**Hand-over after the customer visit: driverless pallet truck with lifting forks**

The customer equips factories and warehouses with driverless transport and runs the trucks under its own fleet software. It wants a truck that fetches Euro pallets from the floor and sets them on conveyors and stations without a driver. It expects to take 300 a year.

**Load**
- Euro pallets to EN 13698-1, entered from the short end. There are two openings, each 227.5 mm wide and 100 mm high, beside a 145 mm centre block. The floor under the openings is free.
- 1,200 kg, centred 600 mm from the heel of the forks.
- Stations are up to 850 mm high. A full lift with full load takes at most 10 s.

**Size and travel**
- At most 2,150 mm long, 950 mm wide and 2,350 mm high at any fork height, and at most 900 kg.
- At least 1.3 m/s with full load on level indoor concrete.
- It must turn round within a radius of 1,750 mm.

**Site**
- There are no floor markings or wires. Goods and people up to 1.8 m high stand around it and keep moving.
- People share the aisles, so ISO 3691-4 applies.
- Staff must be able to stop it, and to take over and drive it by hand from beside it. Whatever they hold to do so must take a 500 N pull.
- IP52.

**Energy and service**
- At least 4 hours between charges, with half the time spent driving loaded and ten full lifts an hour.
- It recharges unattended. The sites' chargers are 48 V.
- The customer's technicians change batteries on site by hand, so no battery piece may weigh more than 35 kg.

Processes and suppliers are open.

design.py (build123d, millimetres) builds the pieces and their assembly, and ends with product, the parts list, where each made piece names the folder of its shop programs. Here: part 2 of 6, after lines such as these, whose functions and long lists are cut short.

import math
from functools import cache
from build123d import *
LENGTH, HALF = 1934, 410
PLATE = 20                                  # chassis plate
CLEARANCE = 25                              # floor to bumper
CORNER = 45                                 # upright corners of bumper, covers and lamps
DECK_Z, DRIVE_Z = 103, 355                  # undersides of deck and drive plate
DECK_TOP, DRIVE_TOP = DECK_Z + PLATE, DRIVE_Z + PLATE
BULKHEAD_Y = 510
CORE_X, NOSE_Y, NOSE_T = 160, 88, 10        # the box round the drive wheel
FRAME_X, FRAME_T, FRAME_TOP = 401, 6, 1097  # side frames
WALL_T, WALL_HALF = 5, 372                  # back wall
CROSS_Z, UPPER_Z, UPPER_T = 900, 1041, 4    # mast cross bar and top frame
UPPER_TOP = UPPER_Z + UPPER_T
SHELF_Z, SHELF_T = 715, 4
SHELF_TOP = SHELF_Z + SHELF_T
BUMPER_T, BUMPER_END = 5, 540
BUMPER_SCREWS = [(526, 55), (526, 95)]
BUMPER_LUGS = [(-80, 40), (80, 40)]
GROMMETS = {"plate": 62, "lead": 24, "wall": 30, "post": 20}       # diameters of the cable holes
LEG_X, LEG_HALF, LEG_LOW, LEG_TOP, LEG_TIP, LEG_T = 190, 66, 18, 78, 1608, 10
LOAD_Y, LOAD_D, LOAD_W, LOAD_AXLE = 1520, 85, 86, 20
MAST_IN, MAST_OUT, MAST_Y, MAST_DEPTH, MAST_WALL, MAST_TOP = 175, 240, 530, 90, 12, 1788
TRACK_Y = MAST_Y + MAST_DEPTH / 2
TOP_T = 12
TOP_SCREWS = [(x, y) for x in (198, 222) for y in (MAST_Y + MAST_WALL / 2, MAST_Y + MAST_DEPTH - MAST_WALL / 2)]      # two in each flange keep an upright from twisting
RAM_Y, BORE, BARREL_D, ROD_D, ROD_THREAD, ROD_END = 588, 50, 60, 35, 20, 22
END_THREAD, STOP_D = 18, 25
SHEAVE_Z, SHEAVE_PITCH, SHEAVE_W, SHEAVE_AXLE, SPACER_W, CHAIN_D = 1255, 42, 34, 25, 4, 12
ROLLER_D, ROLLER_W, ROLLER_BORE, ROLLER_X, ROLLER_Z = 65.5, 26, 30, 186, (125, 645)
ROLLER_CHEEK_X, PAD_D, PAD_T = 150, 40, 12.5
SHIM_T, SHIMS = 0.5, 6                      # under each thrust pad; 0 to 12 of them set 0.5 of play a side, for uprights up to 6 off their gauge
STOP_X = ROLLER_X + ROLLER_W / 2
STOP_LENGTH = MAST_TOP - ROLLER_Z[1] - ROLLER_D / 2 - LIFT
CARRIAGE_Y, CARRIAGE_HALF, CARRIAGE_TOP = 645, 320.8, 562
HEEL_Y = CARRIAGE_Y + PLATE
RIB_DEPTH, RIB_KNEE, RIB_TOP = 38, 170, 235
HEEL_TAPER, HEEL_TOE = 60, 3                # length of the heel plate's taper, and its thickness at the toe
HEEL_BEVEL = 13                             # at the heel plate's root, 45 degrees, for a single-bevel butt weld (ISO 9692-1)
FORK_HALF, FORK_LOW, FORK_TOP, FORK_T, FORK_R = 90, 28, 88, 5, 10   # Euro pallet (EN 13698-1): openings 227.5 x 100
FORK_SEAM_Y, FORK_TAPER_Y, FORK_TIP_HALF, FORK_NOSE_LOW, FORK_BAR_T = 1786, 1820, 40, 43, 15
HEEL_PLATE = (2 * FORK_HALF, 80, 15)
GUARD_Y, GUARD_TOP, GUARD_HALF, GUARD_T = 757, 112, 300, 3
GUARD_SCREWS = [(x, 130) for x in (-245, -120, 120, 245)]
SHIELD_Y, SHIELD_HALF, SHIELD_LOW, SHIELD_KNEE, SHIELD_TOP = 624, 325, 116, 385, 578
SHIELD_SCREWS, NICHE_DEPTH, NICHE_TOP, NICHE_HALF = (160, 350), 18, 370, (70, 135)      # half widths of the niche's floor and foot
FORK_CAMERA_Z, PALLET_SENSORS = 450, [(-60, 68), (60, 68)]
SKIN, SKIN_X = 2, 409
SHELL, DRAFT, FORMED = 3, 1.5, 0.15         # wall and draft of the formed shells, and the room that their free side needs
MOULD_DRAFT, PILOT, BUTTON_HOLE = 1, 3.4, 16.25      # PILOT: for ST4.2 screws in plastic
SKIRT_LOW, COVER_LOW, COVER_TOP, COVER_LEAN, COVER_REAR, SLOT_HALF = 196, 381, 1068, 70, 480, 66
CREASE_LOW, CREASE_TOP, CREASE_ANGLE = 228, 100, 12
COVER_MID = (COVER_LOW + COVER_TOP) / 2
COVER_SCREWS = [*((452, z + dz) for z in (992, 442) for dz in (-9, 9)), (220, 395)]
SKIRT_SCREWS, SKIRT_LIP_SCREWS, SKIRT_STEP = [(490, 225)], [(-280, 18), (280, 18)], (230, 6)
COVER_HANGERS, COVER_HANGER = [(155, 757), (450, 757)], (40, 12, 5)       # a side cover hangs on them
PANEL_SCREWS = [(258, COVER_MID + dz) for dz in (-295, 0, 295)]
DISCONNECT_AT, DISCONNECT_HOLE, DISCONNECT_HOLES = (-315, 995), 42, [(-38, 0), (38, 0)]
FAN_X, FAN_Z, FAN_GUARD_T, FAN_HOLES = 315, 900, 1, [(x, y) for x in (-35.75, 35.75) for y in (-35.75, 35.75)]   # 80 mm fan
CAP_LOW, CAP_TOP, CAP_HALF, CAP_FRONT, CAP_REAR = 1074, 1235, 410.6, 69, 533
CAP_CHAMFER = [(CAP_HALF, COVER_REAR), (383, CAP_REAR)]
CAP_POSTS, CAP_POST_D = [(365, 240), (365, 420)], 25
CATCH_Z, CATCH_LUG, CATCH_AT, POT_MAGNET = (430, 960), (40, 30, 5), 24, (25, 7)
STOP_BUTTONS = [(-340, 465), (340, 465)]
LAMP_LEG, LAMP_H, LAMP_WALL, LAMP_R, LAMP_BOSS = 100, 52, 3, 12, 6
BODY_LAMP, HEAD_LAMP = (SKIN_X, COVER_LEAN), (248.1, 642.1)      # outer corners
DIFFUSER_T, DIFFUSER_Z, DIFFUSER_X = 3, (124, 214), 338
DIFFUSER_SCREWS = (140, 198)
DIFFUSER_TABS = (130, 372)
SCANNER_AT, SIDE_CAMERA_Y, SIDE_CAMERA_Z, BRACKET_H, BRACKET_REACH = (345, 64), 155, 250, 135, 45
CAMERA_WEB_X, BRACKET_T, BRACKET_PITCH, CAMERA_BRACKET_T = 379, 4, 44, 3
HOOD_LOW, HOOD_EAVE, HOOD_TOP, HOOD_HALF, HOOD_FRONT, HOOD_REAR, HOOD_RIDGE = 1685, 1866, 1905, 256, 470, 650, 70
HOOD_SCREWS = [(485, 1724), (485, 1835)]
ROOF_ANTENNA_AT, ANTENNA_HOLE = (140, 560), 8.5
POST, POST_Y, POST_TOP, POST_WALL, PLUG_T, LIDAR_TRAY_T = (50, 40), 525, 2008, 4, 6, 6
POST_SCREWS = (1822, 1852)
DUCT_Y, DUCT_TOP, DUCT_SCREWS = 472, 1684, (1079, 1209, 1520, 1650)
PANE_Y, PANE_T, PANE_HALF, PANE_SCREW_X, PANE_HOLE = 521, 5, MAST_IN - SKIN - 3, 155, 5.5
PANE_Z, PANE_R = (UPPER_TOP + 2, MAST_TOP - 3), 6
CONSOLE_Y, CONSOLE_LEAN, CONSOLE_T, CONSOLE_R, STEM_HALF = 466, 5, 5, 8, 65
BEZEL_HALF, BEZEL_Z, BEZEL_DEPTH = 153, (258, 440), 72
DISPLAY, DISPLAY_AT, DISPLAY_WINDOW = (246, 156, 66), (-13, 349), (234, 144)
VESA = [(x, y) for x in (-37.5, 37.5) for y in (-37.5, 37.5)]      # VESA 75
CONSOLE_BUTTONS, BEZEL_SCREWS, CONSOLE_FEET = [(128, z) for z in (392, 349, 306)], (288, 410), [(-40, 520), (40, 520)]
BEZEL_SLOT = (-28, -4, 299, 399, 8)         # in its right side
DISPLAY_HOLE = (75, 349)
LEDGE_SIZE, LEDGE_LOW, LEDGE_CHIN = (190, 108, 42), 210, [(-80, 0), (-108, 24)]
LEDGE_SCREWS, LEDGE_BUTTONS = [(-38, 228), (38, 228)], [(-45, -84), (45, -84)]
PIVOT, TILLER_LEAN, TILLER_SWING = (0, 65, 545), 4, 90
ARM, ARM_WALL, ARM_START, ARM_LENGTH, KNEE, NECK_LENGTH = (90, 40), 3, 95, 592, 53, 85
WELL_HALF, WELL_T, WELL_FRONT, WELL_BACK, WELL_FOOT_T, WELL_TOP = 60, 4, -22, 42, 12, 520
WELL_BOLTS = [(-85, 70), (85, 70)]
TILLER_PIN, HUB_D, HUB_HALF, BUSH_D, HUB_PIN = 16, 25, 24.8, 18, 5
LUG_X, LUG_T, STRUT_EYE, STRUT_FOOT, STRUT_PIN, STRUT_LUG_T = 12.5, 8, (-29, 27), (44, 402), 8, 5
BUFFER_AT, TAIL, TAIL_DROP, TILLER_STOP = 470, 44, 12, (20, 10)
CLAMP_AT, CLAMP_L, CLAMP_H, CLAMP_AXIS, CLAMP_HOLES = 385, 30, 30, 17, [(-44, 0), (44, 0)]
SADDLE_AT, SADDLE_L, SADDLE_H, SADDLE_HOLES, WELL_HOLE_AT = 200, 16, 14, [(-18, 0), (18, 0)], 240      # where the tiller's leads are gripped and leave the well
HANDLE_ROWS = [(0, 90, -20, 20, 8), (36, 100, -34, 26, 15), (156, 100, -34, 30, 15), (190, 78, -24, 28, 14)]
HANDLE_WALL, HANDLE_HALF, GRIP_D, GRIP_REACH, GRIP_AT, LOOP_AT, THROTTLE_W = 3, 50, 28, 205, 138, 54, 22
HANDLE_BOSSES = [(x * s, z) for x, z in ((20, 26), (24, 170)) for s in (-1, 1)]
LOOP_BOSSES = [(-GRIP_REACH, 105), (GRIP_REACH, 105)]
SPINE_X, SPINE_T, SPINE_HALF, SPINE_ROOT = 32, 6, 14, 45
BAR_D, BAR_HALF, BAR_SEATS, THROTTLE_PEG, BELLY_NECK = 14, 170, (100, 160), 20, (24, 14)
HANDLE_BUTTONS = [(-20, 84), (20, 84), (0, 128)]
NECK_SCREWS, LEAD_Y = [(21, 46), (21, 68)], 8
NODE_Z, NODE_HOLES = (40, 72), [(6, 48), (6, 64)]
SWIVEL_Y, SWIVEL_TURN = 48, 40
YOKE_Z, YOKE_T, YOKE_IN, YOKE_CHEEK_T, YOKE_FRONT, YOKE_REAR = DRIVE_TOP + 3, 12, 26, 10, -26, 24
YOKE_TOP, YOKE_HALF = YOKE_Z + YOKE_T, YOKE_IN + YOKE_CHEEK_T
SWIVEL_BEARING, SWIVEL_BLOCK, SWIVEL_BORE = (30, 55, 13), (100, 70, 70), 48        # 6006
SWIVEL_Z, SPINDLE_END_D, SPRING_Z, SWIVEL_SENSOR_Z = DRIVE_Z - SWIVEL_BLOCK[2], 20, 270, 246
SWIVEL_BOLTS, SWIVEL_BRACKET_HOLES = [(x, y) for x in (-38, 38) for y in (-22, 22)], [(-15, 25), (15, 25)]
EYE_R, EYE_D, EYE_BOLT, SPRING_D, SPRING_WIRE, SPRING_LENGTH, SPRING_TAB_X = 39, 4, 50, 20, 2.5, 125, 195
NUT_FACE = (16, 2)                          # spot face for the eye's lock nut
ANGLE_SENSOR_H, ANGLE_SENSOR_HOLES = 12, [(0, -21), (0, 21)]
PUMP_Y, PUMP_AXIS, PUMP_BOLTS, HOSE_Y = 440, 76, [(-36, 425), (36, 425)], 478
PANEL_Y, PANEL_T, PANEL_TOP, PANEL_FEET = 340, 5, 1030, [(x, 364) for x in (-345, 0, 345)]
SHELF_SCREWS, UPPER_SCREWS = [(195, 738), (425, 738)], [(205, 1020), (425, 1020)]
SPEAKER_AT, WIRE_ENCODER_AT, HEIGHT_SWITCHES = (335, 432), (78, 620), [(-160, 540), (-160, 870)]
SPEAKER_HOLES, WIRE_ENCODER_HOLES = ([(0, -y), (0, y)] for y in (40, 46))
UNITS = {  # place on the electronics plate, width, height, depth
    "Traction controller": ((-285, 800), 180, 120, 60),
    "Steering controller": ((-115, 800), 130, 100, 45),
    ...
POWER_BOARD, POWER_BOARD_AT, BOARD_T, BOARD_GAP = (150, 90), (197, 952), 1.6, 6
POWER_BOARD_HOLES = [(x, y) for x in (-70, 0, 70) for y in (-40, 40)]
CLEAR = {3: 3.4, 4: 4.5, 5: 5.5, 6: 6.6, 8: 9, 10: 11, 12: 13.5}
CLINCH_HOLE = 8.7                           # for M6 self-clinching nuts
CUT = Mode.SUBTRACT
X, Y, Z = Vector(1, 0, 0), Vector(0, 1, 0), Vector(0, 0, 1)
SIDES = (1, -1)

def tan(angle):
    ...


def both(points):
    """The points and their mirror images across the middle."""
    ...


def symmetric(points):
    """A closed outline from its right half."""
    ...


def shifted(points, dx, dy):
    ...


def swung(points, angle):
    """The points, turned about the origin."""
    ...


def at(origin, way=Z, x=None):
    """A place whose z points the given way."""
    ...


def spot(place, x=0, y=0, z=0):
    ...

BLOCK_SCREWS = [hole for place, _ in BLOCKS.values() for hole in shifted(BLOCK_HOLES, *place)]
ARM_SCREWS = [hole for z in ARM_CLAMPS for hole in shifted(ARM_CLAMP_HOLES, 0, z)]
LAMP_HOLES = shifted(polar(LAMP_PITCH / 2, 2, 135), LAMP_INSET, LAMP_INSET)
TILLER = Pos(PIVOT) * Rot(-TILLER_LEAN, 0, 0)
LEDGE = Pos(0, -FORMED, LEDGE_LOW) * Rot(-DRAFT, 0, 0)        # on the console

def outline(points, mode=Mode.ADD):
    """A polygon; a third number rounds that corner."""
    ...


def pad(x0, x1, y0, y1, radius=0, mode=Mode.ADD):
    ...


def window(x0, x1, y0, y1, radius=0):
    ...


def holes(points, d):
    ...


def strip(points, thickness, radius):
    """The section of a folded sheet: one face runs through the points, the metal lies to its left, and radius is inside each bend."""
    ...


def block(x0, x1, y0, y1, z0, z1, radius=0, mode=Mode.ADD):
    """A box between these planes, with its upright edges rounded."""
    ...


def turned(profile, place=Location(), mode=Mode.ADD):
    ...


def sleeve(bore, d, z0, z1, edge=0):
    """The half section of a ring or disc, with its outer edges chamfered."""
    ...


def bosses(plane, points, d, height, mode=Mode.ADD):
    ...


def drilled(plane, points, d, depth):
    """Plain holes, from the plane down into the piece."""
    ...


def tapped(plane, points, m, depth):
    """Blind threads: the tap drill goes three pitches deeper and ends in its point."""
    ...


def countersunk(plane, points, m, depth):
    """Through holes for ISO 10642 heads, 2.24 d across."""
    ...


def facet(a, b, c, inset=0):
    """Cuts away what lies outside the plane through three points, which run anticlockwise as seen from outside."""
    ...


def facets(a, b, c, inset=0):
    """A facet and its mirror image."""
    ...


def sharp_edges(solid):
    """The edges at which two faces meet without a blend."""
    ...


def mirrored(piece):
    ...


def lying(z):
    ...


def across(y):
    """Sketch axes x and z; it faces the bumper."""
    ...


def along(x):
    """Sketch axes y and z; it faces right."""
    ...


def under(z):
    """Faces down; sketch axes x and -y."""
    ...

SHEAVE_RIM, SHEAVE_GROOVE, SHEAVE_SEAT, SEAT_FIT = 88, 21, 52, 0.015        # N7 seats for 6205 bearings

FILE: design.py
@cache
def make_carriage_rib():
    """Carries a fork's flange on behind the plate, which is notched for the leg."""
    with BuildPart() as p:
        with BuildSketch(along(-PLATE / 2)):
            outline([(0, FORK_LOW), (0, RIB_TOP), (-15, RIB_TOP, 6), (-RIB_DEPTH, RIB_KNEE, 30), (-RIB_DEPTH, FORK_LOW, 12)])
        extrude(amount=PLATE)
    return p.part


@cache
def make_heel_plate():
    """Doubles a fork's top where it meets the carriage, and pulls in line with both ribs behind the plate. Its bevelled root is welded through, and its sides fill
    the flares over the fork's bends. It tapers to its toe, whose weld is ground to run out on the same slope."""
    width, length, thickness = HEEL_PLATE
    with BuildPart() as p:
        with BuildSketch(along(-width / 2)):
            outline([(0, 0), (length, 0), (length, HEEL_TOE), (length - HEEL_TAPER, thickness), (HEEL_BEVEL, thickness), (0, thickness - HEEL_BEVEL)])
        extrude(amount=width)
    return p.part


@cache
def make_roller_cheek():
    """It rises past the plate between the uprights, to keep the rollers far apart."""
    top = ROLLER_Z[1] + 37
    with BuildPart() as p:
        with BuildSketch(along(-PLATE / 2)):
            outline([(TRACK_Y - 28, LEG_TOP, 8), (CARRIAGE_Y, LEG_TOP), (CARRIAGE_Y, CARRIAGE_TOP), (SHIELD_Y - 6, CARRIAGE_TOP, 6), (SHIELD_Y - 6, top, 25), (TRACK_Y - 28, top, 8)])
            holes([(TRACK_Y, z) for z in ROLLER_Z], ROLLER_BORE + 0.4)
        extrude(amount=PLATE)
    return p.part


@cache
def make_roller_stub():
    r, shoulder = ROLLER_BORE / 2, ROLLER_X - ROLLER_CHEEK_X - PLATE
    end = shoulder + ROLLER_W
    with BuildPart() as p:
        turned([(0, -PLATE), (r - 1, -PLATE), (r, 1 - PLATE), (r, 0), (20, 0), (20, shoulder), (r, shoulder), (r, end - 1), (r - 1, end), (0, end)])
        tapped(lying(end), [(0, 0)], 8, END_THREAD)
    return p.part


PAD_SEAT, PAD_RECESS = 5.5, 16


@cache
def make_thrust_pad():
    """Runs greased on the upright's web; the recess over its screw holds the grease."""
    with BuildPart() as p:
        turned([(CLEAR[8] / 2, 0), (PAD_D / 2, 0), (PAD_D / 2, PAD_T - 2), (PAD_D / 2 - 2, PAD_T), (PAD_RECESS / 2, PAD_T), (PAD_RECESS / 2, PAD_SEAT), (CLEAR[8] / 2, PAD_SEAT)])
    return p.part


@cache
def make_pad_shim():
    """The packs are chosen to suit the mast at its narrowest, and one more takes up wear."""
    with BuildPart() as p:
        with BuildSketch():
            Circle(PAD_D / 2)
            holes([(0, 0)], CLEAR[8])
        extrude(amount=SHIM_T)
    return p.part


@cache
def make_chain_lug():
    with BuildPart() as p:
        block(-12.5, 12.5, -14, CARRIAGE_Y - RAM_Y - SHEAVE_PITCH, 0, PLATE)
        drilled(lying(PLATE), [(0, 0)], CLEAR[12], PLATE)
    return p.part


@cache
def make_carriage_stop():
    with BuildPart() as p:
        turned(sleeve(0, STOP_D, -STOP_LENGTH, 0, 1))
        tapped(lying(0), [(0, 0)], 8, END_THREAD)
    return p.part


@cache
def make_fork():
    flat, tip = FORK_HALF - FORK_R - FORK_T, FORK_SEAM_Y + FORK_T
    with BuildPart() as p:
        with BuildSketch(across(HEEL_Y)):
            strip([(FORK_HALF, FORK_LOW), (FORK_HALF, FORK_TOP), (-FORK_HALF, FORK_TOP), (-FORK_HALF, FORK_LOW)], FORK_T, FORK_R)
        extrude(amount=HEEL_Y - FORK_SEAM_Y)
        with BuildSketch(lying(FORK_TOP - FORK_T)):
            outline(symmetric([(flat, FORK_SEAM_Y), (flat, tip), (FORK_HALF, tip), (FORK_HALF, FORK_TAPER_Y, 15), (FORK_TIP_HALF, LENGTH, 15)]))
        extrude(amount=FORK_T)
        with BuildSketch(along(0)):         # the flanges rise toward the tip
            outline([(1650, FORK_LOW), (FORK_SEAM_Y, FORK_LOW), (FORK_SEAM_Y, FORK_NOSE_LOW)])
        extrude(amount=FORK_HALF, both=True, mode=CUT)
        block(-60, 60, LOAD_Y - 38, LOAD_Y + 38, FORK_TOP - FORK_T, FORK_TOP, 12, CUT)     # clears the load roller
    return p.part


@cache
def make_fork_nose():
    """Its legs are butt welded to the fork's flanges and ground flush, so the channel runs on to the tip."""
    with BuildPart() as p:
        with BuildSketch(lying(FORK_NOSE_LOW)):
            strip(symmetric([(FORK_HALF, FORK_SEAM_Y), (FORK_HALF, FORK_TAPER_Y), (FORK_TIP_HALF, LENGTH)]), FORK_T, FORK_R)
        extrude(amount=FORK_TOP - FORK_T - FORK_NOSE_LOW)
    return p.part


@cache
def make_fork_bar():
    """Stiffens a fork's flange from inside."""
    top = FORK_TOP - FORK_T - FORK_R
    with BuildPart() as p:
        block(-FORK_BAR_T / 2, FORK_BAR_T / 2, HEEL_Y, 1640, FORK_LOW, top)
    return p.part


@cache
def make_heel_guard():
    low, bend = GUARD_TOP - GUARD_T, 2 * GUARD_T
    flat = GUARD_HALF - bend
    with BuildPart() as p:
        with BuildSketch(along(3 - flat)):
            strip([(GUARD_Y, 45), (GUARD_Y, GUARD_TOP), (HEEL_Y + 20, GUARD_TOP)], GUARD_T, GUARD_T)
            strip([(HEEL_Y, 142), (HEEL_Y, low), (HEEL_Y + 20, low)], GUARD_T, GUARD_T)
        extrude(amount=2 * flat - 6)
        with BuildSketch(across(HEEL_Y + bend + 3)):
            strip([(GUARD_HALF, 45), (GUARD_HALF, GUARD_TOP), (-GUARD_HALF, GUARD_TOP), (-GUARD_HALF, 45)], GUARD_T, GUARD_T)
        extrude(amount=HEEL_Y + 2 * bend + 6 - GUARD_Y)
        block(-72, 72, HEEL_Y, HEEL_Y + bend + 3, low, 142, mode=CUT)
        for s in SIDES:
            block(s * (LEG_X - FORK_HALF - 3), s * flat, GUARD_Y - GUARD_T, GUARD_Y, 45, FORK_TOP + 2, mode=CUT)
        drilled(across(HEEL_Y), GUARD_SCREWS, CLEAR[6], GUARD_T)
        drilled(across(GUARD_Y - GUARD_T), PALLET_SENSORS, 12, GUARD_T)
    return p.part


def shield_face(z):
    """The y of the carriage cover's middle facet at this height."""
    return 702 + (z - SHIELD_LOW) * tan(2)


@cache
def shield_core():
    """The carriage cover's facets, set in by its edge radius."""
    r, back = 8, 40
    with BuildPart() as p:
        block(-400, 400, SHIELD_Y - back, 800, SHIELD_LOW - 40, 700)
        for a, b in (((SHIELD_HALF, 0), (SHIELD_HALF, SHIELD_KNEE)), ((SHIELD_HALF, SHIELD_KNEE), (192, SHIELD_TOP)), ((192, SHIELD_TOP), (0, SHIELD_TOP))):
            lean = Vector(a[1] - b[1], 0, b[0] - a[0]).normalized() * (100 * tan(DRAFT))
            facets((a[0], SHIELD_Y, a[1]), (a[0] + lean.X, SHIELD_Y + 100, a[1] + lean.Z), (b[0], SHIELD_Y, b[1]), r)
        facets((0, 724, 0), (0, 724, 100), (SHIELD_HALF, 682, 0), r)
        facet(*[(x, shield_face(z), z) for x, z in ((0, SHIELD_LOW), (0, SHIELD_TOP), (100, SHIELD_LOW))], r)
    return p.part


@cache
def shield_niche(inset):
    """The hollow round the scanner's window; it runs out toward the top."""
    (floor, foot), (low, top) = NICHE_HALF, (shield_face(z) for z in (SHIELD_LOW, NICHE_TOP))
    with BuildPart() as p:
        block(-300, 300, HEEL_Y, 760, SHIELD_LOW - 60, SHIELD_TOP)
        facet((0, low - NICHE_DEPTH, SHIELD_LOW), (100, low - NICHE_DEPTH, SHIELD_LOW), (0, top, NICHE_TOP), -inset)
        facets((floor, low - NICHE_DEPTH, SHIELD_LOW), (foot, low, SHIELD_LOW), (floor, top, NICHE_TOP), -inset)
    return p.part


@cache
def shield_body(inset):
    with BuildPart() as p:
        add(shield_core())
        offset(amount=8 - inset)
        add(shield_niche(inset), mode=CUT)
    return p.part


SHIELD_WINDOWS = [(-58, 58, SHIELD_LOW - 20, 268, 8), (-48, 48, FORK_CAMERA_Z - 11, FORK_CAMERA_Z + 11, 8)]
SHIELD_NOTCH = (-124, 124, SHIELD_Y - 20, CARRIAGE_Y + 2, 8)


@cache
def make_carriage_cover():
    with BuildPart() as p:
        add(shield_body(0))
        add(shield_body(SHELL), mode=CUT)
        split(bisect_by=across(SHIELD_Y), keep=Keep.BOTTOM)
        split(bisect_by=lying(SHIELD_LOW))
        with BuildSketch(across(HEEL_Y)):
            for opening in SHIELD_WINDOWS:
                pad(*opening)
        extrude(amount=-60, mode=CUT)
        block(*SHIELD_NOTCH[:4], SHIELD_TOP - 10, SHIELD_TOP + 5, SHIELD_NOTCH[4], CUT)
        drilled(along(SHIELD_HALF), [(CARRIAGE_Y + PLATE / 2, z) for z in SHIELD_SCREWS], CLEAR[5], 2 * SHIELD_HALF)
    return p.part


# ======== Body covers and lights

@cache
def make_bumper():
    with BuildPart() as p:
        with BuildSketch(lying(CLEARANCE)):
            strip([(-HALF, BUMPER_END), (-HALF, 0), (HALF, 0), (HALF, BUMPER_END)], BUMPER_T, CORNER - BUMPER_T)
        extrude(amount=DECK_TOP - CLEARANCE)
        with BuildSketch(across(0)):        # the charger's tongue enters here
            outline([(-358, CLEARANCE), (-100, CLEARANCE), (-135, CLEARANCE + 22, 10), (-350, CLEARANCE + 22, 6)])
        extrude(amount=-BUMPER_T, mode=CUT)
        block(-HALF, HALF, BUMPER_END - 24, BUMPER_END, CLEARANCE, CLEARANCE + 17, mode=CUT)
        for s in SIDES:
            countersunk(Plane(at((s * HALF, 0, 0), s * X, s * Y)), [(s * y, z) for y, z in BUMPER_SCREWS], 6, BUMPER_T)
    return p.part


@cache
def make_bumper_lug():
    """Props the bumper's face from under the deck."""
    y = BUMPER_LUGS[0][1]
    with BuildPart() as p:
        with BuildSketch(along(-PLATE / 2)):
            outline([(BUMPER_T, 35), (BUMPER_T + 12, 35), (y + 20, DECK_Z - 22), (y + 20, DECK_Z), (BUMPER_T, DECK_Z)])
        extrude(amount=PLATE)
        tapped(lying(DECK_Z), [(0, y)], 8, 14)
    return p.part


@cache
def make_skirt():
    top, (step, rise) = DRIVE_TOP - SKIN, SKIRT_STEP
    with BuildPart() as p:
        with BuildSketch(lying(SKIRT_LOW)):
            strip([(-SKIN_X, BUMPER_END), (-SKIN_X, 0), (SKIN_X, 0), (SKIN_X, BUMPER_END)], SKIN, CORNER - SKIN)
        extrude(amount=top - SKIRT_LOW)
        with BuildSketch(along(-350)):      # a lip lies on the drive plate
            strip([(29, DRIVE_TOP + SKIN), (0, DRIVE_TOP + SKIN), (0, top - 10)], SKIN, SKIN)
        extrude(amount=700)
        with BuildSketch(along(0)):
            outline([(COVER_REAR, top), (BUMPER_END, 265), (BUMPER_END, top)])
            outline([(step, SKIRT_LOW), (BUMPER_END, SKIRT_LOW), (BUMPER_END, SKIRT_LOW + rise), (step + rise, SKIRT_LOW + rise)])
            pad(SIDE_CAMERA_Y - 70, SIDE_CAMERA_Y + 70, SIDE_CAMERA_Z - 11, SIDE_CAMERA_Z + 11, 10)
        extrude(amount=HALF, both=True, mode=CUT)
        block(-26, 26, SWIVEL_Y - 28, SWIVEL_Y, DRIVE_TOP, DRIVE_TOP + SKIN, 6, CUT)       # for the tiller's spindle
        drilled(along(SKIN_X), SKIRT_SCREWS, CLEAR[5], 2 * SKIN_X)
        drilled(lying(DRIVE_TOP + SKIN), SKIRT_LIP_SCREWS, CLEAR[5], SKIN)
    return p.part


@cache
def lamp_room(gap):
    """What a lamp takes of a corner: x and y run inward from the corner, z up from the lamp's floor."""
    with BuildPart() as p:
        with BuildSketch(across(-10)):
            pad(-50, LAMP_LEG + gap, -gap, LAMP_H + gap, LAMP_R + gap)
        extrude(amount=-LAMP_LEG - 20)
        with BuildSketch(along(-10)):
            pad(-50, LAMP_LEG + gap, -gap, LAMP_H + gap, LAMP_R + gap)
        extrude(amount=LAMP_LEG + 20, mode=Mode.INTERSECT)
    return p.part


def corner(x, y, z):
    """A lamp's place in the corner at x, y: it is turned so that its legs run inward."""
    return Pos(x, y, z) * Rot(0, 0, {(True, False): 90, (False, False): 0, (True, True): 180, (False, True): 270}[x > 0, y > MAST_Y])


BODY_LAMPS = [corner(x, y, UPPER_TOP) for x, y in both([BODY_LAMP])]
HEAD_LAMPS = [corner(x, y, MAST_TOP + TOP_T) for x, y in both([HEAD_LAMP])]
LAMP_GAP, LAMP_LAP = 2.5, -2


def lamp_screws(lamps):
    return [tuple(spot(place, *hole))[:2] for place in lamps for hole in LAMP_HOLES]


@cache
def lens_room():
    """A lamp's room, with draft on its ends."""
    with BuildPart() as p:
        for plane, way, mode in ((across(-20), -1, Mode.ADD), (along(-20), 1, Mode.INTERSECT)):
            with BuildSketch(plane):
                outline([(-20, 0), (LAMP_LEG, 0, LAMP_R), (LAMP_LEG - LAMP_H * tan(MOULD_DRAFT), LAMP_H, LAMP_R), (-20, LAMP_H)])
            extrude(amount=way * (LAMP_LEG + 30), mode=mode)
    return p.part


@cache
def make_lamp_lens():
    far, reach = LAMP_LEG + 10, LAMP_LEG - LAMP_R - 1
    with BuildPart() as p:
        for inset, taper, mode in ((0, MOULD_DRAFT, Mode.ADD), (LAMP_WALL, -MOULD_DRAFT, CUT)):
            with BuildSketch():
                outline([(inset, inset, CORNER - inset), (far + inset, inset), (far + inset, far + inset), (inset, far + inset)])
            extrude(amount=LAMP_H, taper=0.6 * taper, mode=mode)
        add(lens_room(), mode=Mode.INTERSECT)
        with BuildSketch():
            outline([(1, reach), (1, 1, CORNER - 1), (reach, 1), (reach, 30), (30, reach)])
        extrude(amount=LAMP_WALL)
        bosses(lying(0), LAMP_HOLES, 7, LAMP_BOSS)
        drilled(lying(LAMP_BOSS), LAMP_HOLES, CLEAR[3], LAMP_BOSS)
    return p.part


CREASE = (Vector(CREASE_LOW, 0, COVER_LOW), Vector(CREASE_TOP, COVER_LEAN, COVER_TOP))
FOLD = Vector(-1, tan(CREASE_ANGLE), 0).cross(CREASE[0] - CREASE[1]).normalized()      # out of the right cover, between crease and slot


@cache
def cover_body(inset):
    """The right half of the body between skirt and cap: it leans back, and its front folds in toward the tiller."""
    lean = COVER_LEAN / (COVER_TOP - COVER_LOW)
    low, top = CREASE
    face = Plane((0, 0, COVER_LOW), x_dir=X, z_dir=(0, lean, 1))
    with BuildPart() as p:
        with BuildSketch(face):
            outline([(0, inset), (SKIN_X - inset, inset, CORNER - inset), (SKIN_X - inset, 700), (0, 700)])
        extrude(amount=800, both=True)
        split(bisect_by=lying(COVER_LOW))
        split(bisect_by=lying(COVER_TOP), keep=Keep.BOTTOM)
        facet(low, top, low + Vector(-100, 100 * tan(CREASE_ANGLE), 0), inset)
        fillet(p.edges().sort_by_distance((low + top) / 2)[0], 6 - inset)
    return p.part


@cache
def make_right_cover():
    with BuildPart() as p:
        add(cover_body(0))
        add(cover_body(SKIN), mode=CUT)
        edge = (SLOT_HALF, (CREASE_LOW - SLOT_HALF) * tan(CREASE_ANGLE), COVER_LOW)
        split(bisect_by=Plane(edge, z_dir=X - FOLD * FOLD.X))       # the slot's edge, square to the sheet
        split(bisect_by=across(COVER_REAR))
        add(BODY_LAMPS[0] * lamp_room(LAMP_GAP), mode=CUT)
        with BuildSketch(across(0)):        # finger grip under the cap
            pad(140, 295, COVER_TOP - 12, COVER_TOP + 20, 8)
        extrude(amount=-100, mode=CUT)
        drilled(along(SKIN_X), COVER_SCREWS, CLEAR[5], SKIN)
    return p.part


@cache
def make_left_cover():
    return mirrored(make_right_cover())


@cache
def make_cover_hanger():
    """Welded inside a side cover; it rests in a slot of the side frame, with the screw holes in line."""
    length, height, thickness = COVER_HANGER
    with BuildPart() as p:
        with BuildSketch():
            SlotOverall(length, height)
        extrude(amount=thickness)
    return p.part


@cache
def make_cover_lug():
    """Carries the magnet that holds a cover's front edge."""
    length, width, thickness = CATCH_LUG
    with BuildPart() as p:
        block(0, length, -width / 2, width / 2, -thickness, 0)
        drilled(lying(0), [(CATCH_AT, 0)], 5, thickness)
    return p.part


PANEL_PATH = [(SKIN_X, COVER_REAR + 3), (381, MAST_Y + SKIN), (MAST_OUT + 2, MAST_Y + SKIN)]
VENT = Plane(((PANEL_PATH[0][0] + PANEL_PATH[1][0]) / 2, (PANEL_PATH[0][1] + PANEL_PATH[1][1]) / 2, 0), x_dir=Z,
             z_dir=(PANEL_PATH[1][1] - PANEL_PATH[0][1], PANEL_PATH[0][0] - PANEL_PATH[1][0], 0))
VENT_Z = (40, 285)


@cache
def make_rear_panel():
    """The same piece on both sides, turned over."""
    half = (COVER_TOP - COVER_LOW) / 2
    with BuildPart() as p:
        with BuildSketch():
            strip(PANEL_PATH, SKIN, 4)
        extrude(amount=half, both=True)
        with BuildSketch(VENT):
            for s in SIDES:
                pad(s * VENT_Z[0], s * VENT_Z[1], -7, 7, 6)
        extrude(amount=-SKIN, mode=CUT)
        with BuildSketch(across(MAST_Y)):
            pad(FAN_X - 30, FAN_X + 30, -214, 214, 20)      # fan outlet
            with Locations((-DISCONNECT_AT[0], COVER_MID - DISCONNECT_AT[1])):       # on the right this lies under the cowl
                Circle(DISCONNECT_HOLE / 2 + 1)
        extrude(amount=-SKIN, mode=CUT)
        drilled(across(MAST_Y), shifted(PANEL_SCREWS, 0, -COVER_MID), CLEAR[5], SKIN)
    return p.part


@cache
def make_fan_cowl():
    half, depth, low, top = 42, 26, 420, 925
    with BuildPart() as p:
        with BuildSketch(lying(low)):
            strip([(half, 0), (half, depth), (-half, depth), (-half, 0)], SKIN, SKIN)
        extrude(amount=top - low)
        with BuildSketch(along(6 - half)):
            strip([(depth, top - 10), (depth, top + 5), (1.6, top + 34)], SKIN, SKIN)
        extrude(amount=2 * half - 12)
    return p.part


@cache
def make_vent_mat():
    with BuildPart() as p:
        block(0, VENT_Z[1] - VENT_Z[0] + 20, -13, 13, -5, 0)
    return p.part


@cache
def make_diffuser():
    """Blue light band in the scanner gap; the same piece on both sides, turned over."""
    half, middle = (DIFFUSER_Z[1] - DIFFUSER_Z[0]) / 2, sum(DIFFUSER_Z) / 2
    front, rear = NOSE_Y - DIFFUSER_T, BULKHEAD_Y - DIFFUSER_T
    with BuildPart() as p:
        with BuildSketch():
            strip([(DIFFUSER_TABS[0] - 20, front), (192, front), (DIFFUSER_X, 215), (DIFFUSER_X, rear), (DIFFUSER_TABS[1] + 14, rear)], DIFFUSER_T, 12)
        extrude(amount=half, both=True)
        for x, y in zip(DIFFUSER_TABS, (front, rear)):
            drilled(across(y), [(x, z - middle) for z in DIFFUSER_SCREWS], CLEAR[5], DIFFUSER_T)
    return p.part


@cache
def cap_form():
    """The inside of the top cap, carried 30 below its rim: a sloped brow, a valley for the tiller, and notches for the tiller's well and the mast."""
    low, flare, inset = CAP_LOW - 30, 30 * tan(DRAFT), SHELL
    with BuildPart() as p:
        with BuildSketch(lying(low)) as plan:
            outline(symmetric([(CAP_HALF, CAP_FRONT), *CAP_CHAMFER]))
            offset(amount=flare - inset, kind=Kind.INTERSECTION)
            fillet(plan.vertices().sort_by(Axis.Y)[:2], CORNER + flare - inset)
            fillet(plan.vertices().sort_by(Axis.Y)[-4:], 20 + flare - inset)
        extrude(amount=CAP_TOP - inset - low, taper=DRAFT)
        facet((0, 72, 1150), (1, 72, 1150), (0, 210, CAP_TOP), inset)
        fillet(p.edges().sort_by_distance((0, 210, CAP_TOP))[0], 25 - inset)
        fillet([e for e in p.edges() if e.bounding_box().min.Z > 1140 and not (abs(e.center().X) < 1 and 150 < e.center().Y < 300)], 9 - inset)
        with BuildSketch(across(40)) as valley:
            outline(symmetric([(62, 1088), (400, 1300)]))
            offset(amount=inset, kind=Kind.INTERSECTION)
            fillet(valley.vertices().sort_by(Axis.Y)[:2], 30 + inset)
        extrude(amount=600, dir=(0, 1, 0.1), mode=CUT)
        for half, y0, y1 in ((SLOT_HALF + 2, 0, 152), (MAST_OUT + 6, DUCT_Y - 6, 640)):
            with BuildSketch(lying(low - 1)):
                grow = inset - flare
                pad(-half - grow, half + grow, y0 - grow, y1 + grow, 12 + inset)
            extrude(amount=260, taper=-DRAFT, mode=CUT)
        fillet([e for e in sharp_edges(p.part) if e.bounding_box().max.Z > CAP_LOW], SHELL)
    return p.part


@cache
def make_cap():
    with BuildPart() as p:
        add(cap_form())
        offset(amount=SHELL)
        add(cap_form(), mode=CUT)
        split(bisect_by=lying(CAP_LOW))
        for place in BODY_LAMPS:
            add(place * lamp_room(LAMP_GAP), mode=CUT)
        drilled(lying(CAP_TOP), STOP_BUTTONS, 22.5, SHELL)
    return p.part


@cache
def make_cap_post():
    with BuildPart() as p:
        turned(sleeve(0, CAP_POST_D, 0, CAP_TOP - SHELL - UPPER_TOP))
        tapped(under(0), [(0, 0)], 6, 20)
    return p.part


@cache
def make_cap_ear():
    """A wedge on the cap's rear chamfer, which guards the stop button's corner; z points out of the chamfer."""
    with BuildPart() as p:
        with BuildSketch():
            outline(symmetric([(4, -52), (19, -16), (19, 0)]))
        with BuildSketch(lying(16)):
            outline(symmetric([(2, -18), (7, -14), (7, 0)]))
        loft(ruled=True)
    return p.part


# ======== Upper frame

@cache
def make_tiller_well():
    foot = Plane(TILLER.inverse() * Pos(0, 0, DRIVE_TOP + WELL_FOOT_T))
    outer, back = WELL_HALF + WELL_T, WELL_BACK + WELL_T
    with BuildPart() as p:
        with BuildSketch(lying(WELL_TOP)):
            strip([(outer, WELL_FRONT), (outer, back), (-outer, back), (-outer, WELL_FRONT)], WELL_T, WELL_T)
        extrude(amount=-800)
        split(bisect_by=foot)
        drilled(across(WELL_BACK), [(0, BUFFER_AT)], CLEAR[6], WELL_T)
        drilled(across(WELL_BACK), shifted(CLAMP_HOLES, 0, CLAMP_AT), 6, WELL_T)
        drilled(across(WELL_BACK), shifted(SADDLE_HOLES, 0, SADDLE_AT), 4, WELL_T)
        drilled(across(WELL_BACK), [(0, WELL_HOLE_AT)], GROMMETS["wall"], WELL_T)
    return p.part


def well_notch(z, thickness, gap):
    """Cuts the well's outline out of a level plate."""
    back = PIVOT[1] + (WELL_BACK + WELL_T) / math.cos(math.radians(TILLER_LEAN)) + (z + thickness - PIVOT[2]) * tan(TILLER_LEAN)
    half = WELL_HALF + WELL_T + gap
    block(-half, half, 0, back + gap, 0, thickness, 2 * WELL_T, CUT)


@cache
def make_well_foot():
    """The yoke's base turns in its notch, and stops flat against either side of the nose."""
    half = WELL_HALF + WELL_T + 1
    corner, = swung([(YOKE_HALF + 3, YOKE_REAR)], SWIVEL_TURN)
    notch = symmetric([(47, -30), (47, 14), (33, 35), corner])
    notch.insert(4, (0, YOKE_REAR / math.cos(math.radians(SWIVEL_TURN))))
    with BuildPart() as p:
        with BuildSketch():
            outline(symmetric([(half, 30), (half, 41), (102, 41, 6), (102, 102, 6)]))
            outline(shifted(notch, 0, SWIVEL_Y), CUT)
            holes(WELL_BOLTS, CLEAR[10])
        extrude(amount=WELL_FOOT_T)
    return p.part


@cache
def make_shelf():
    flat, rear = FRAME_X - 2 * SHELF_T, MAST_Y - WALL_T - 3
    with BuildPart() as p:
        with BuildSketch():
            outline(symmetric([(flat, 108, 6), (flat, COVER_REAR), (WALL_HALF, rear - 2 * SHELF_T)]))
        extrude(amount=SHELF_T)
        with BuildSketch(along(-360)):      # this flange carries the power pack
            strip([(rear - 20, 0), (rear, 0), (rear, 38)], SHELF_T, SHELF_T)
        extrude(amount=720)
        with BuildSketch(across(170)):
            strip([(-FRAME_X, 38), (-FRAME_X, 0), (FRAME_X, 0), (FRAME_X, 38)], SHELF_T, SHELF_T)
        extrude(amount=-280)
        well_notch(SHELF_Z, SHELF_T, 0.1)
        with BuildSketch():
            pad(-130, 130, 150, 325, 30)    # cable ways
            for s in SIDES:
                pad(s * 225, s * 372, 150, 270, 20)
            pad(-20, 20, HOSE_Y - 18, HOSE_Y + 18, 17)
        extrude(amount=SHELF_T, mode=CUT)
        drilled(lying(SHELF_T), PUMP_BOLTS, CLEAR[10], SHELF_T)
        drilled(lying(SHELF_T), PANEL_FEET, CLINCH_HOLE, SHELF_T)
        drilled(lying(SHELF_T), shifted(SPEAKER_HOLES, *SPEAKER_AT) + BLOCK_SCREWS, 4, SHELF_T)
        drilled(along(FRAME_X), shifted(SHELF_SCREWS, 0, -SHELF_Z), CLINCH_HOLE, 2 * FRAME_X)
    return p.part


def unit_holes(name):
    """The fixing holes of a unit on the electronics plate, about its middle."""
    _, width, height, _ = UNITS[name]
    return both([(width / 2 - 7, y) for y in ((height / 2 - 8, 8 - height / 2) if width > 120 else (0,))])

@cache
def make_electronics_plate():
    with BuildPart() as p:
        with BuildSketch(along(-382)):
            strip([(0, PANEL_TOP), (0, SHELF_TOP), (36, SHELF_TOP)], PANEL_T, 8)
        extrude(amount=764)
        drilled(across(0), [h for name, (place, *_) in UNITS.items() for h in shifted(unit_holes(name), *place)], 4, PANEL_T)
        drilled(across(0), shifted(POWER_BOARD_HOLES, *POWER_BOARD_AT), 3, PANEL_T)
        drilled(lying(SHELF_TOP + PANEL_T), shifted(PANEL_FEET, 0, -PANEL_Y), CLEAR[6], PANEL_T)
        with BuildSketch(across(0)):        # cable ways to the pump and the back wall
            for x in (-160, 235):
                pad(x - 60, x + 60, 862, 882, 9)
        extrude(amount=-PANEL_T, mode=CUT)
    return p.part


@cache
def make_top_frame():
    flat = FRAME_X - 2 * UPPER_T
    with BuildPart() as p:
        with BuildSketch():
            outline(symmetric([(flat, 84, 30), (flat, COVER_REAR), (368, MAST_Y - 1)]))
            window(-330, 330, 190, 440, 30)
            for s in SIDES:
                window(s * (MAST_IN + 8), s * (MAST_OUT - 10), DUCT_Y + 10, MAST_Y + 20, 12)
            holes(lamp_screws(BODY_LAMPS), 3)
            holes(CONSOLE_FEET, CLEAR[8])
        extrude(amount=UPPER_T)
        for s in SIDES:
            with BuildSketch(across(180)):
                strip([(s * FRAME_X, -36), (s * FRAME_X, UPPER_T), (s * 360, UPPER_T)][::s], UPPER_T, UPPER_T)
            extrude(amount=-270)
        well_notch(UPPER_Z, UPPER_T, 2.5)
        drilled(lying(UPPER_T), both(CAP_POSTS), CLEAR[6], UPPER_T)
        drilled(along(FRAME_X), shifted(UPPER_SCREWS, 0, -UPPER_Z), CLINCH_HOLE, 2 * FRAME_X)
    return p.part


# ======== The tiller's swivel
# The tiller steers by wire: the wheel follows the swivel's angle, 2.25 to 1.

SWIVEL_THREAD, SIDE_THREAD, MAGNET_THREAD = 18, 14, 12


@cache
def make_swivel_block():
    (width, depth, height), (_, seat, ring) = SWIVEL_BLOCK, SWIVEL_BEARING
    r = (seat - SEAT_FIT) / 2
    side = [(0, height / 2), (r + 0.5, height / 2), (r, height / 2 - 0.5), (r, height / 2 - ring), (SWIVEL_BORE / 2, height / 2 - ring)]
    with BuildPart() as p:
        block(-width / 2, width / 2, -depth / 2, depth / 2, 0, height)
        turned(side + [(x, -z) for x, z in reversed(side)], Pos(0, 0, height / 2), CUT)
        tapped(lying(height), SWIVEL_BOLTS, 8, SWIVEL_THREAD)
        tapped(Plane(at((-width / 2, 0, 0), -X, -Y)), SWIVEL_BRACKET_HOLES, 6, SIDE_THREAD)
    return p.part


CLIP_GROOVE = (28.6, YOKE_Z - SWIVEL_Z, YOKE_Z - SWIVEL_Z + 1.6)        # DIN 471, 30 x 1.5


@cache
def make_yoke_spindle():
    """z runs down from the yoke's base."""
    r, end, (groove, low, high) = SWIVEL_BEARING[0] / 2, SPINDLE_END_D / 2, CLIP_GROOVE
    collar, step, length = YOKE_Z - DRIVE_Z, high + 4, YOKE_Z - SWIVEL_SENSOR_Z
    with BuildPart() as p:
        turned([(0, 1 - YOKE_T), (end - 1, 1 - YOKE_T), (end, 2 - YOKE_T), (end, 0), (r + 3, 0), (r + 3, collar), (r, collar), (r, low), (groove / 2, low), (groove / 2, high),
                (r, high), (r, step - 1), (r - 1, step), (end, step), (end, length - 1), (end - 1, length), (0, length)])
        tapped(lying(length), [(0, 0)], 6, MAGNET_THREAD)
        drilled(along(end), [(0, YOKE_Z - SPRING_Z)], 8, SPINDLE_END_D)
        drilled(along(end), [(0, YOKE_Z - SPRING_Z)], *NUT_FACE)
    return p.part


@cache
def make_swivel_spacer():
    """Stands between the two bearings' inner rings."""
    with BuildPart() as p:
        turned(sleeve(SWIVEL_BEARING[0] + 0.2, 37, 0, SWIVEL_BLOCK[2] - 2 * SWIVEL_BEARING[2]))
    return p.part


@cache
def make_yoke_base():
    with BuildPart() as p:
        with BuildSketch():
            pad(-YOKE_HALF, YOKE_HALF, YOKE_FRONT, YOKE_REAR)
            holes([(0, 0)], SPINDLE_END_D + 0.3)
        extrude(amount=YOKE_T)
    return p.part


@cache
def make_yoke_cheek():
    y, z, half = PIVOT[1] - SWIVEL_Y, PIVOT[2], 21
    with BuildPart() as p:
        with BuildSketch(along(-YOKE_CHEEK_T / 2)):
            outline([(YOKE_FRONT, YOKE_TOP), (YOKE_REAR, YOKE_TOP), (y + half, z - 55, 30), (y + half, z + 31, 18), (y - half, z + 31, 18), (y - half, z - 45, 30),
                     (YOKE_FRONT, YOKE_TOP + 30, 30)])
            holes([(y, z)], BUSH_D)
            holes(shifted(ANGLE_SENSOR_HOLES, y, z), 4)
            holes([(STRUT_FOOT[0] - SWIVEL_Y, STRUT_FOOT[1])], 13.5)        # the gas spring's pin goes in through here
        extrude(amount=YOKE_CHEEK_T)
    return p.part


@cache
def make_tiller_stop():
    """Ties the yoke's cheeks together; the lugs' tails lie on it when the tiller is down."""
    width, thickness = TILLER_STOP
    with BuildPart() as p:
        block(-YOKE_IN, YOKE_IN, 0, width, -thickness, 0)
    return p.part


@cache
def make_strut_lug():
    low = YOKE_TOP - STRUT_FOOT[1]
    with BuildPart() as p:
        with BuildSketch(along(-STRUT_LUG_T / 2)):
            outline([(-18, low), (18, low), (9, 10, 8), (-9, 10, 8)])
            holes([(0, 0)], STRUT_PIN)
        extrude(amount=STRUT_LUG_T)
    return p.part


@cache
def make_swivel_bracket():
    """Carries the swivel's angle sensor and the centring spring's fixed eye."""
    side, floor, screws = -SWIVEL_BLOCK[0] / 2, SWIVEL_SENSOR_Z + BRACKET_T, shifted(SWIVEL_BRACKET_HOLES, 0, SWIVEL_Z)
    with BuildPart() as p:
        with BuildSketch(across(0)):
            strip([(SPRING_TAB_X, SPRING_Z + 14), (SPRING_TAB_X, floor), (side, floor), (side, screws[0][1] + 15)], BRACKET_T, BRACKET_T)
        extrude(amount=30, both=True)
        drilled(along(side), screws, CLEAR[6], BRACKET_T)
        drilled(lying(floor), [(0, 0)], SPINDLE_END_D + 6, BRACKET_T)
        drilled(lying(floor), ANGLE_SENSOR_HOLES, 4, BRACKET_T)
        drilled(along(SPRING_TAB_X + BRACKET_T), [(0, SPRING_Z)], CLEAR[8], BRACKET_T)
    return p.part


@cache
def make_centring_spring():
    """Hooked in two eye bolts, it pulls 160 N, and brings the tiller back in line with its well."""
    with BuildPart() as p:
        turned(sleeve(SPRING_D - 2 * SPRING_WIRE, SPRING_D, 0, SPRING_LENGTH))
    return p.part


# ======== Tiller

def arm_tube(z0, z1):
    with BuildSketch(lying(z0), mode=Mode.PRIVATE) as section:
        RectangleRounded(*ARM, 2 * ARM_WALL)
        RectangleRounded(ARM[0] - 2 * ARM_WALL, ARM[1] - 2 * ARM_WALL, ARM_WALL, mode=CUT)
    extrude(section.sketch, z1 - z0)


@cache
def make_tiller_arm():
    with BuildPart() as p:
        arm_tube(ARM_START, ARM_LENGTH + 30)
        split(bisect_by=Plane(Pos(0, 0, ARM_LENGTH) * Rot(-KNEE / 2, 0, 0)), keep=Keep.BOTTOM)
        drilled(across(-ARM[1] / 2), ARM_SCREWS, CLEAR[4], ARM_WALL)
    return p.part


@cache
def make_tiller_neck():
    with BuildPart() as p:
        arm_tube(-30, NECK_LENGTH)
        split(bisect_by=Plane(Rot(KNEE / 2, 0, 0)))
        drilled(across(-ARM[1] / 2), NECK_SCREWS, CLEAR[4], ARM_WALL)
    return p.part


@cache
def make_tiller_spine():
    """Two of them take the hands' force from the grip bar into the neck."""
    root = ARM[1] / 2 - ARM_WALL - 0.1
    with BuildPart() as p:
        with BuildSketch(along(-SPINE_T / 2)):
            outline(symmetric([(root, -SPINE_ROOT), (root, -4), (SPINE_HALF, 0), (SPINE_HALF, GRIP_AT + SPINE_HALF, 10)]))
            holes([(0, GRIP_AT)], BAR_D + 0.3)
            holes(NODE_HOLES, CLEAR[4])
        extrude(amount=SPINE_T)
    return p.part


@cache
def make_grip_bar():
    with BuildPart() as p:
        turned(sleeve(0, BAR_D, -BAR_HALF, BAR_HALF))
    return p.part


@cache
def make_tiller_tip():
    with BuildPart() as p:
        with BuildSketch(across(-ARM[1] / 2)):
            outline(symmetric([(20, 50, 5), (ARM[0] / 2 - 2 * ARM_WALL, ARM_START)]))
        extrude(amount=-ARM_WALL)
    return p.part


@cache
def make_tiller_lug():
    half, (y, z) = ARM[1] / 2 - ARM_WALL - 0.1, STRUT_EYE
    with BuildPart() as p:
        with BuildSketch(along(-LUG_T / 2)):
            outline([(22, -22, 21), (22, 20, 20), (half, 45), (half, 160), (-half, 160), (-half, z + 14), (y - 11, z + 11, 9),
                     (-TAIL, -TAIL_DROP, 3), (-20, -TAIL_DROP), (-12, -22, 12)])
            holes([(0, 0)], HUB_D + 0.3)
            holes([STRUT_EYE], STRUT_PIN)
        extrude(amount=LUG_T)
    return p.part


@cache
def make_tiller_hub():
    with BuildPart() as p:
        turned(sleeve(TILLER_PIN, HUB_D, -HUB_HALF, HUB_HALF, 0.5))
        drilled(along(HUB_D / 2), [(0, 0)], HUB_PIN, HUB_D)
    return p.part


@cache
def make_tiller_pin():
    """Pinned in the hub, it turns the magnet of the pitch sensor."""
    with BuildPart() as p:
        turned(sleeve(0, TILLER_PIN - 0.04, -YOKE_HALF, YOKE_HALF, 0.5))
        tapped(lying(YOKE_HALF), [(0, 0)], 6, MAGNET_THREAD)
        drilled(along(TILLER_PIN / 2), [(0, 0)], HUB_PIN, TILLER_PIN)
    return p.part


def handle_loft(side, rows, inset):
    """One half of a body through these rows, on one side of the seam, with draft toward its crown."""
    last = len(rows) - 1
    with BuildPart(mode=Mode.PRIVATE) as body:
        for k, (z, width, top, bottom, radius) in enumerate(rows):
            half, depth = width / 2 - inset, (bottom if side > 0 else -top) - inset
            with BuildSketch(lying(z + inset * ((k == 0) - (k == last)))):
                outline(symmetric([(half, 0), (half - depth * tan(MOULD_DRAFT), side * depth, radius - inset)])[::side])
        loft(ruled=True)
        for k, inward in ((0, 1), (last, -1)):
            split(bisect_by=Plane((0, 0, rows[k][0] + inward * inset), z_dir=(0, -side * tan(MOULD_DRAFT), inward)))
    return body.part


@cache
def handle_body(side, inset):
    """Half of the tiller head: the housing, and the two loops that are the grips."""
    start = HANDLE_HALF + THROTTLE_W
    with BuildPart(mode=Mode.PRIVATE) as loop:
        with BuildLine() as path:
            FilletPolyline((start - inset, 0, GRIP_AT), (GRIP_REACH, 0, GRIP_AT), (GRIP_REACH, 0, 78), (120, 0, LOOP_AT), (HANDLE_HALF - 2 - inset, 0, LOOP_AT), radius=GRIP_D)
        with BuildSketch(along(start - inset)):
            with Locations((0, GRIP_AT)):
                Circle(GRIP_D / 2 - inset)
            pad(0, -side * GRIP_D, 0, 2 * GRIP_AT, mode=CUT)
        sweep(path=path.wire())
        if not inset:
            with BuildSketch(lying(GRIP_AT)):
                outline([(start - 1, 0), (start, 0), (start + GRIP_D * tan(MOULD_DRAFT), side * GRIP_D), (start - 1, side * GRIP_D)][::side])
            extrude(amount=GRIP_D, both=True, mode=CUT)
    with BuildPart() as p:
        add(handle_loft(side, HANDLE_ROWS, inset))
        add(loop.part)
        add(mirror(loop.part, Plane.YZ, mode=Mode.PRIVATE))
    return p.part


def drafted_pins(side, y, points, d, height, mode=Mode.ADD):
    """Bosses that widen from y toward the crown of that half, or holes that narrow."""
    flare = height * tan(0.6 * MOULD_DRAFT) * (-1 if mode == CUT else 1)
    with Locations(*[at((x, y, z), side * Y) for x, z in points]):
        Cone(d / 2, d / 2 + flare, height, align=(Align.CENTER, Align.CENTER, Align.MIN), mode=mode)


def handle_shell(side, boss_d):
    """The wall, screw bosses and grip bar's seats of one half, with the notches for the spines, the throttles and the belly switch."""
    notch = lambda half, depth: symmetric([(half + (depth + 1) * tan(MOULD_DRAFT), -side), (half, side * depth)])[::side]
    add(handle_body(side, 0))
    add(handle_body(side, HANDLE_WALL), mode=CUT)
    with BuildSketch(Plane((0, 0, GRIP_AT), x_dir=Z, z_dir=-X), mode=Mode.PRIVATE) as throttles:
        outline(notch(THROTTLE_PEG / 2 + 0.1, THROTTLE_PEG / 2 + 0.1))
    extrude(throttles.sketch, HANDLE_HALF + 1, both=True, mode=CUT)
    with BuildSketch(lying(HANDLE_ROWS[-1][0]), mode=Mode.PRIVATE) as belly:
        outline(notch(BELLY_NECK[0] / 2 + 0.1, BELLY_NECK[1] / 2 + 0.1))
    extrude(belly.sketch, 2 * HANDLE_WALL, both=True, mode=CUT)
    with BuildSketch(mode=Mode.PRIVATE) as spines:
        outline(notch(SPINE_X + SPINE_T / 2 + 0.4, SPINE_HALF + 0.4))
    extrude(spines.sketch, 2 * HANDLE_WALL, both=True, mode=CUT)
    with BuildPart(mode=Mode.PRIVATE) as pillars:
        drafted_pins(side, 0, HANDLE_BOSSES + LOOP_BOSSES, boss_d, 40)
        with BuildSketch(lying(GRIP_AT)):
            for x in (s * x for s in SIDES for x in BAR_SEATS):
                outline(shifted(symmetric([(0.8, 0), (0.8 + GRIP_D * tan(MOULD_DRAFT), side * GRIP_D)])[::side], x, 0))
        extrude(amount=GRIP_D / 2, both=True)
        add(handle_body(side, HANDLE_WALL / 2), mode=Mode.INTERSECT)
        bosses(along(-BAR_HALF), [(0, GRIP_AT)], BAR_D, 2 * BAR_HALF, CUT)
    add(pillars.part)


@cache
def screw_wells():
    with BuildPart() as p:
        drafted_pins(1, HANDLE_WALL, HANDLE_BOSSES + LOOP_BOSSES, 8.6, 40)
    return p.part


@cache
def make_handle_base():
    with BuildPart() as p:
        handle_shell(1, 12.6)
        add(screw_wells(), mode=CUT)
        drilled(across(0), HANDLE_BOSSES + LOOP_BOSSES, CLEAR[4], HANDLE_WALL)
    return p.part


@cache
def make_handle_lid():
    with BuildPart() as p:
        handle_shell(-1, 8.4)
        for points, depth in ((HANDLE_BOSSES, 26), (LOOP_BOSSES, GRIP_D / 2 - HANDLE_WALL + 0.5)):
            drafted_pins(-1, 0, points, PILOT + 0.1, depth, CUT)
        drilled(across(HANDLE_ROWS[1][2]), HANDLE_BUTTONS, BUTTON_HOLE, HANDLE_WALL)
    return p.part


# ======== Console, ducts and head

BEZEL_FLANGE = BEZEL_HALF - SHELL - 0.9


@cache
def make_console_bracket():
    low, top = BEZEL_Z[0] + 8, BEZEL_Z[1] - 8
    flat = BEZEL_FLANGE - CONSOLE_T - CONSOLE_R
    foot, toe = Plane(Rot(CONSOLE_LEAN, 0, 0)), CONSOLE_FEET[0][1] + 12 - CONSOLE_Y
    with BuildPart() as p:
        with BuildSketch(along(-STEM_HALF)):
            strip([(0, low), (0, 0), (toe, toe * tan(CONSOLE_LEAN))], CONSOLE_T, CONSOLE_R)
        extrude(amount=2 * STEM_HALF)
        with BuildSketch(across(0)):
            pad(-flat, flat, low, top, 6)
        extrude(amount=-CONSOLE_T)
        with BuildSketch(lying(low + 14)):
            strip(symmetric([(BEZEL_FLANGE, -28), (BEZEL_FLANGE, CONSOLE_T)]), CONSOLE_T, CONSOLE_R)
        extrude(amount=top - low - 28)
        drilled(across(0), shifted(VESA, *DISPLAY_AT) + LEDGE_SCREWS, CLEAR[4], CONSOLE_T)
        drilled(across(0), [DISPLAY_HOLE], 34, CONSOLE_T)
        block(-6, 6, 0, CONSOLE_T, top - 6, top, mode=CUT)      # for the antenna's lead
        drilled(foot.offset(CONSOLE_T), shifted(CONSOLE_FEET, 0, -CONSOLE_Y), CLEAR[8], CONSOLE_T)
        drilled(along(BEZEL_HALF), [(-16, z) for z in BEZEL_SCREWS], 4, 2 * BEZEL_HALF)
    return p.part


@cache
def bezel_body(inset):
    with BuildPart() as p:
        grow = 30 * tan(DRAFT) - inset
        with BuildSketch(across(CONSOLE_T + 30)):
            pad(-BEZEL_HALF - grow, BEZEL_HALF + grow, BEZEL_Z[0] - grow, BEZEL_Z[1] + grow, 14 + grow)
        extrude(amount=BEZEL_DEPTH + CONSOLE_T + 30 - inset, taper=DRAFT)
        fillet(p.faces().sort_by(Axis.Y)[0].edges(), 7 - inset)
    return p.part


BEZEL_WINDOW = (DISPLAY_AT[0] - DISPLAY_WINDOW[0] / 2, DISPLAY_AT[0] + DISPLAY_WINDOW[0] / 2, DISPLAY_AT[1] - DISPLAY_WINDOW[1] / 2, DISPLAY_AT[1] + DISPLAY_WINDOW[1] / 2, 6)
BEZEL_NOTCH = (-STEM_HALF - 4, STEM_HALF + 4, -2, 30, 6)
ANTENNA_Y = -34


@cache
def make_console_bezel():
    with BuildPart() as p:
        add(bezel_body(0))
        add(bezel_body(SHELL), mode=CUT)
        split(bisect_by=across(CONSOLE_T))
        with BuildSketch(across(-BEZEL_DEPTH)):
            pad(*BEZEL_WINDOW)
        extrude(amount=-SHELL, mode=CUT)
        block(*BEZEL_NOTCH[:4], BEZEL_Z[0] - 2, BEZEL_Z[0] + 6, BEZEL_NOTCH[4], CUT)
        with BuildSketch(along(BEZEL_HALF)):
            pad(*BEZEL_SLOT)
        extrude(amount=-2 * SHELL, mode=CUT)
        drilled(across(-BEZEL_DEPTH), CONSOLE_BUTTONS, BUTTON_HOLE, SHELL)
        drilled(along(BEZEL_HALF), [(-16, z) for z in BEZEL_SCREWS], CLEAR[4], 2 * BEZEL_HALF)
        drilled(lying(BEZEL_Z[1]), [(0, ANTENNA_Y)], ANTENNA_HOLE, 6)
    return p.part


@cache
def ledge_body(inset):
    width, depth, height = LEDGE_SIZE
    with BuildPart() as p:
        with BuildSketch():
            pad(inset - width / 2, width / 2 - inset, inset - depth, -inset, 8 - inset)
        extrude(amount=height - inset, taper=DRAFT)
        fillet(p.faces().sort_by(Axis.Z)[-1].edges(), 5 - inset)
    return p.part


@cache
def ledge_moulding():
    """Open underneath; its drafted back lies flat on the bracket."""
    (foot, _), (front, rise) = LEDGE_CHIN
    with BuildPart() as p:
        add(ledge_body(0))
        add(ledge_body(SHELL), mode=CUT)
        facet((0, foot, 0), (1, foot, 0), (0, front, rise))
        drilled(lying(LEDGE_SIZE[2]), LEDGE_BUTTONS, BUTTON_HOLE, SHELL)
    return p.part


@cache
def make_console_ledge():
    with BuildPart() as p:
        add(ledge_moulding())
        drilled(Plane(LEDGE.inverse() * across(-SHELL - 1).location), LEDGE_SCREWS, CLEAR[4], SHELL + 2)
    return p.part


@cache
def make_mast_duct():
    """The same piece on both sides, turned over."""
    middle = (UPPER_TOP + DUCT_TOP) / 2
    with BuildPart() as p:
        with BuildSketch():
            strip([(MAST_IN - SKIN, MAST_Y + MAST_WALL), (MAST_IN - SKIN, DUCT_Y), (MAST_OUT, DUCT_Y), (MAST_OUT, MAST_Y - 0.5)], SKIN, 4)
        extrude(amount=DUCT_TOP - middle, both=True)
        drilled(along(MAST_IN), [(TOP_SCREWS[0][1], z - middle) for z in DUCT_SCREWS], CLEAR[5], SKIN)
    return p.part


@cache
def make_pane_clip():
    x, y = MAST_IN - SKIN, PANE_Y + PANE_T
    with BuildPart() as p:
        with BuildSketch():
            strip([(PANE_SCREW_X - 9, y), (x, y), (x, MAST_Y + MAST_WALL + 1)], SKIN, SKIN)
        extrude(amount=15, both=True)
        drilled(along(x), [(TOP_SCREWS[0][1], 0)], CLEAR[5], SKIN)
        drilled(across(y), [(PANE_SCREW_X, 0)], 4, SKIN)
    return p.part


PANE_SCREWS = both([(PANE_SCREW_X, z) for z in DUCT_SCREWS])
PANE_NOTCHES = [(-STEM_HALF - 3, STEM_HALF + 3, PANE_Z[0] - 10, PANE_Z[0] + 15, PANE_R),       # for the console's foot
                (-18, 18, PANE_Z[1] - 30, PANE_Z[1] + 10, PANE_R)]                             # for the lidar's lead


@cache
def make_guard_pane():
    """Closes the mast from duct to duct and from the top frame to the top plate, behind the console: it keeps hands from the chains, sheaves and carriage."""
    with BuildPart() as p:
        with BuildSketch(across(0)):
            pad(-PANE_HALF, PANE_HALF, *PANE_Z, PANE_R)
            for notch in PANE_NOTCHES:
                window(*notch)
            holes(PANE_SCREWS, PANE_HOLE)
        extrude(amount=-PANE_T)
    return p.part


def hood_side(z):
    """The hood's outer half width at this height."""
    return HOOD_HALF - (z - HOOD_LOW) * tan(DRAFT)


NOSE_GAP, HEAD_CHEEK_T, HOOD_WASHER_T = 1.3, 5, 2
HEAD_CHEEK_X = hood_side(MAST_TOP + TOP_T) - 2 * SHELL - NOSE_GAP - 0.7 - HEAD_CHEEK_T
HOOD_HOLES = shifted(HOOD_SCREWS, 0, 0.3)                   # the screws lean with the draft, and pass the shells this much higher


@cache
def make_top_plate():
    """Ties the uprights together; the crosshead rises through its open side."""
    front, rear = POST_Y - POST[1] / 2, HOOD_REAR - 14
    with BuildPart() as p:
        with BuildSketch():
            outline(symmetric([(HEAD_CHEEK_X, front), (HEAD_CHEEK_X, rear, 38), (122, rear, 10), (122, 534, 10), (30, 534, 5), (30, 552, 5)]))
            holes([(0, POST_Y)], GROMMETS["post"])
            holes(lamp_screws(HEAD_LAMPS), 3)
        extrude(amount=TOP_T)
        countersunk(lying(TOP_T), both(TOP_SCREWS), 6, TOP_T)
        countersunk(lying(TOP_T), both([(STOP_X, TRACK_Y)]), 8, TOP_T)
    return p.part


@cache
def make_head_cheek():
    z = MAST_TOP + TOP_T
    with BuildPart() as p:
        with BuildSketch(along(-HEAD_CHEEK_T / 2)):
            outline([(475, 1710 - z, 5), (497, 1710 - z, 5), (527, -20, 10), (527, 10, 10), (497, 1847 - z, 5), (475, 1847 - z, 5)])
            holes(shifted(HOOD_SCREWS, 0, -z), 5)
        extrude(amount=HEAD_CHEEK_T)
    return p.part


@cache
def make_lidar_post():
    with BuildPart() as p:
        with BuildSketch(lying(MAST_TOP + TOP_T)):
            RectangleRounded(*POST, 2 * POST_WALL)
            RectangleRounded(POST[0] - 2 * POST_WALL, POST[1] - 2 * POST_WALL, POST_WALL, mode=CUT)
        extrude(amount=POST_TOP - MAST_TOP - TOP_T)
        drilled(across(-POST[1] / 2), [(0, z) for z in POST_SCREWS], 4, POST_WALL)
    return p.part
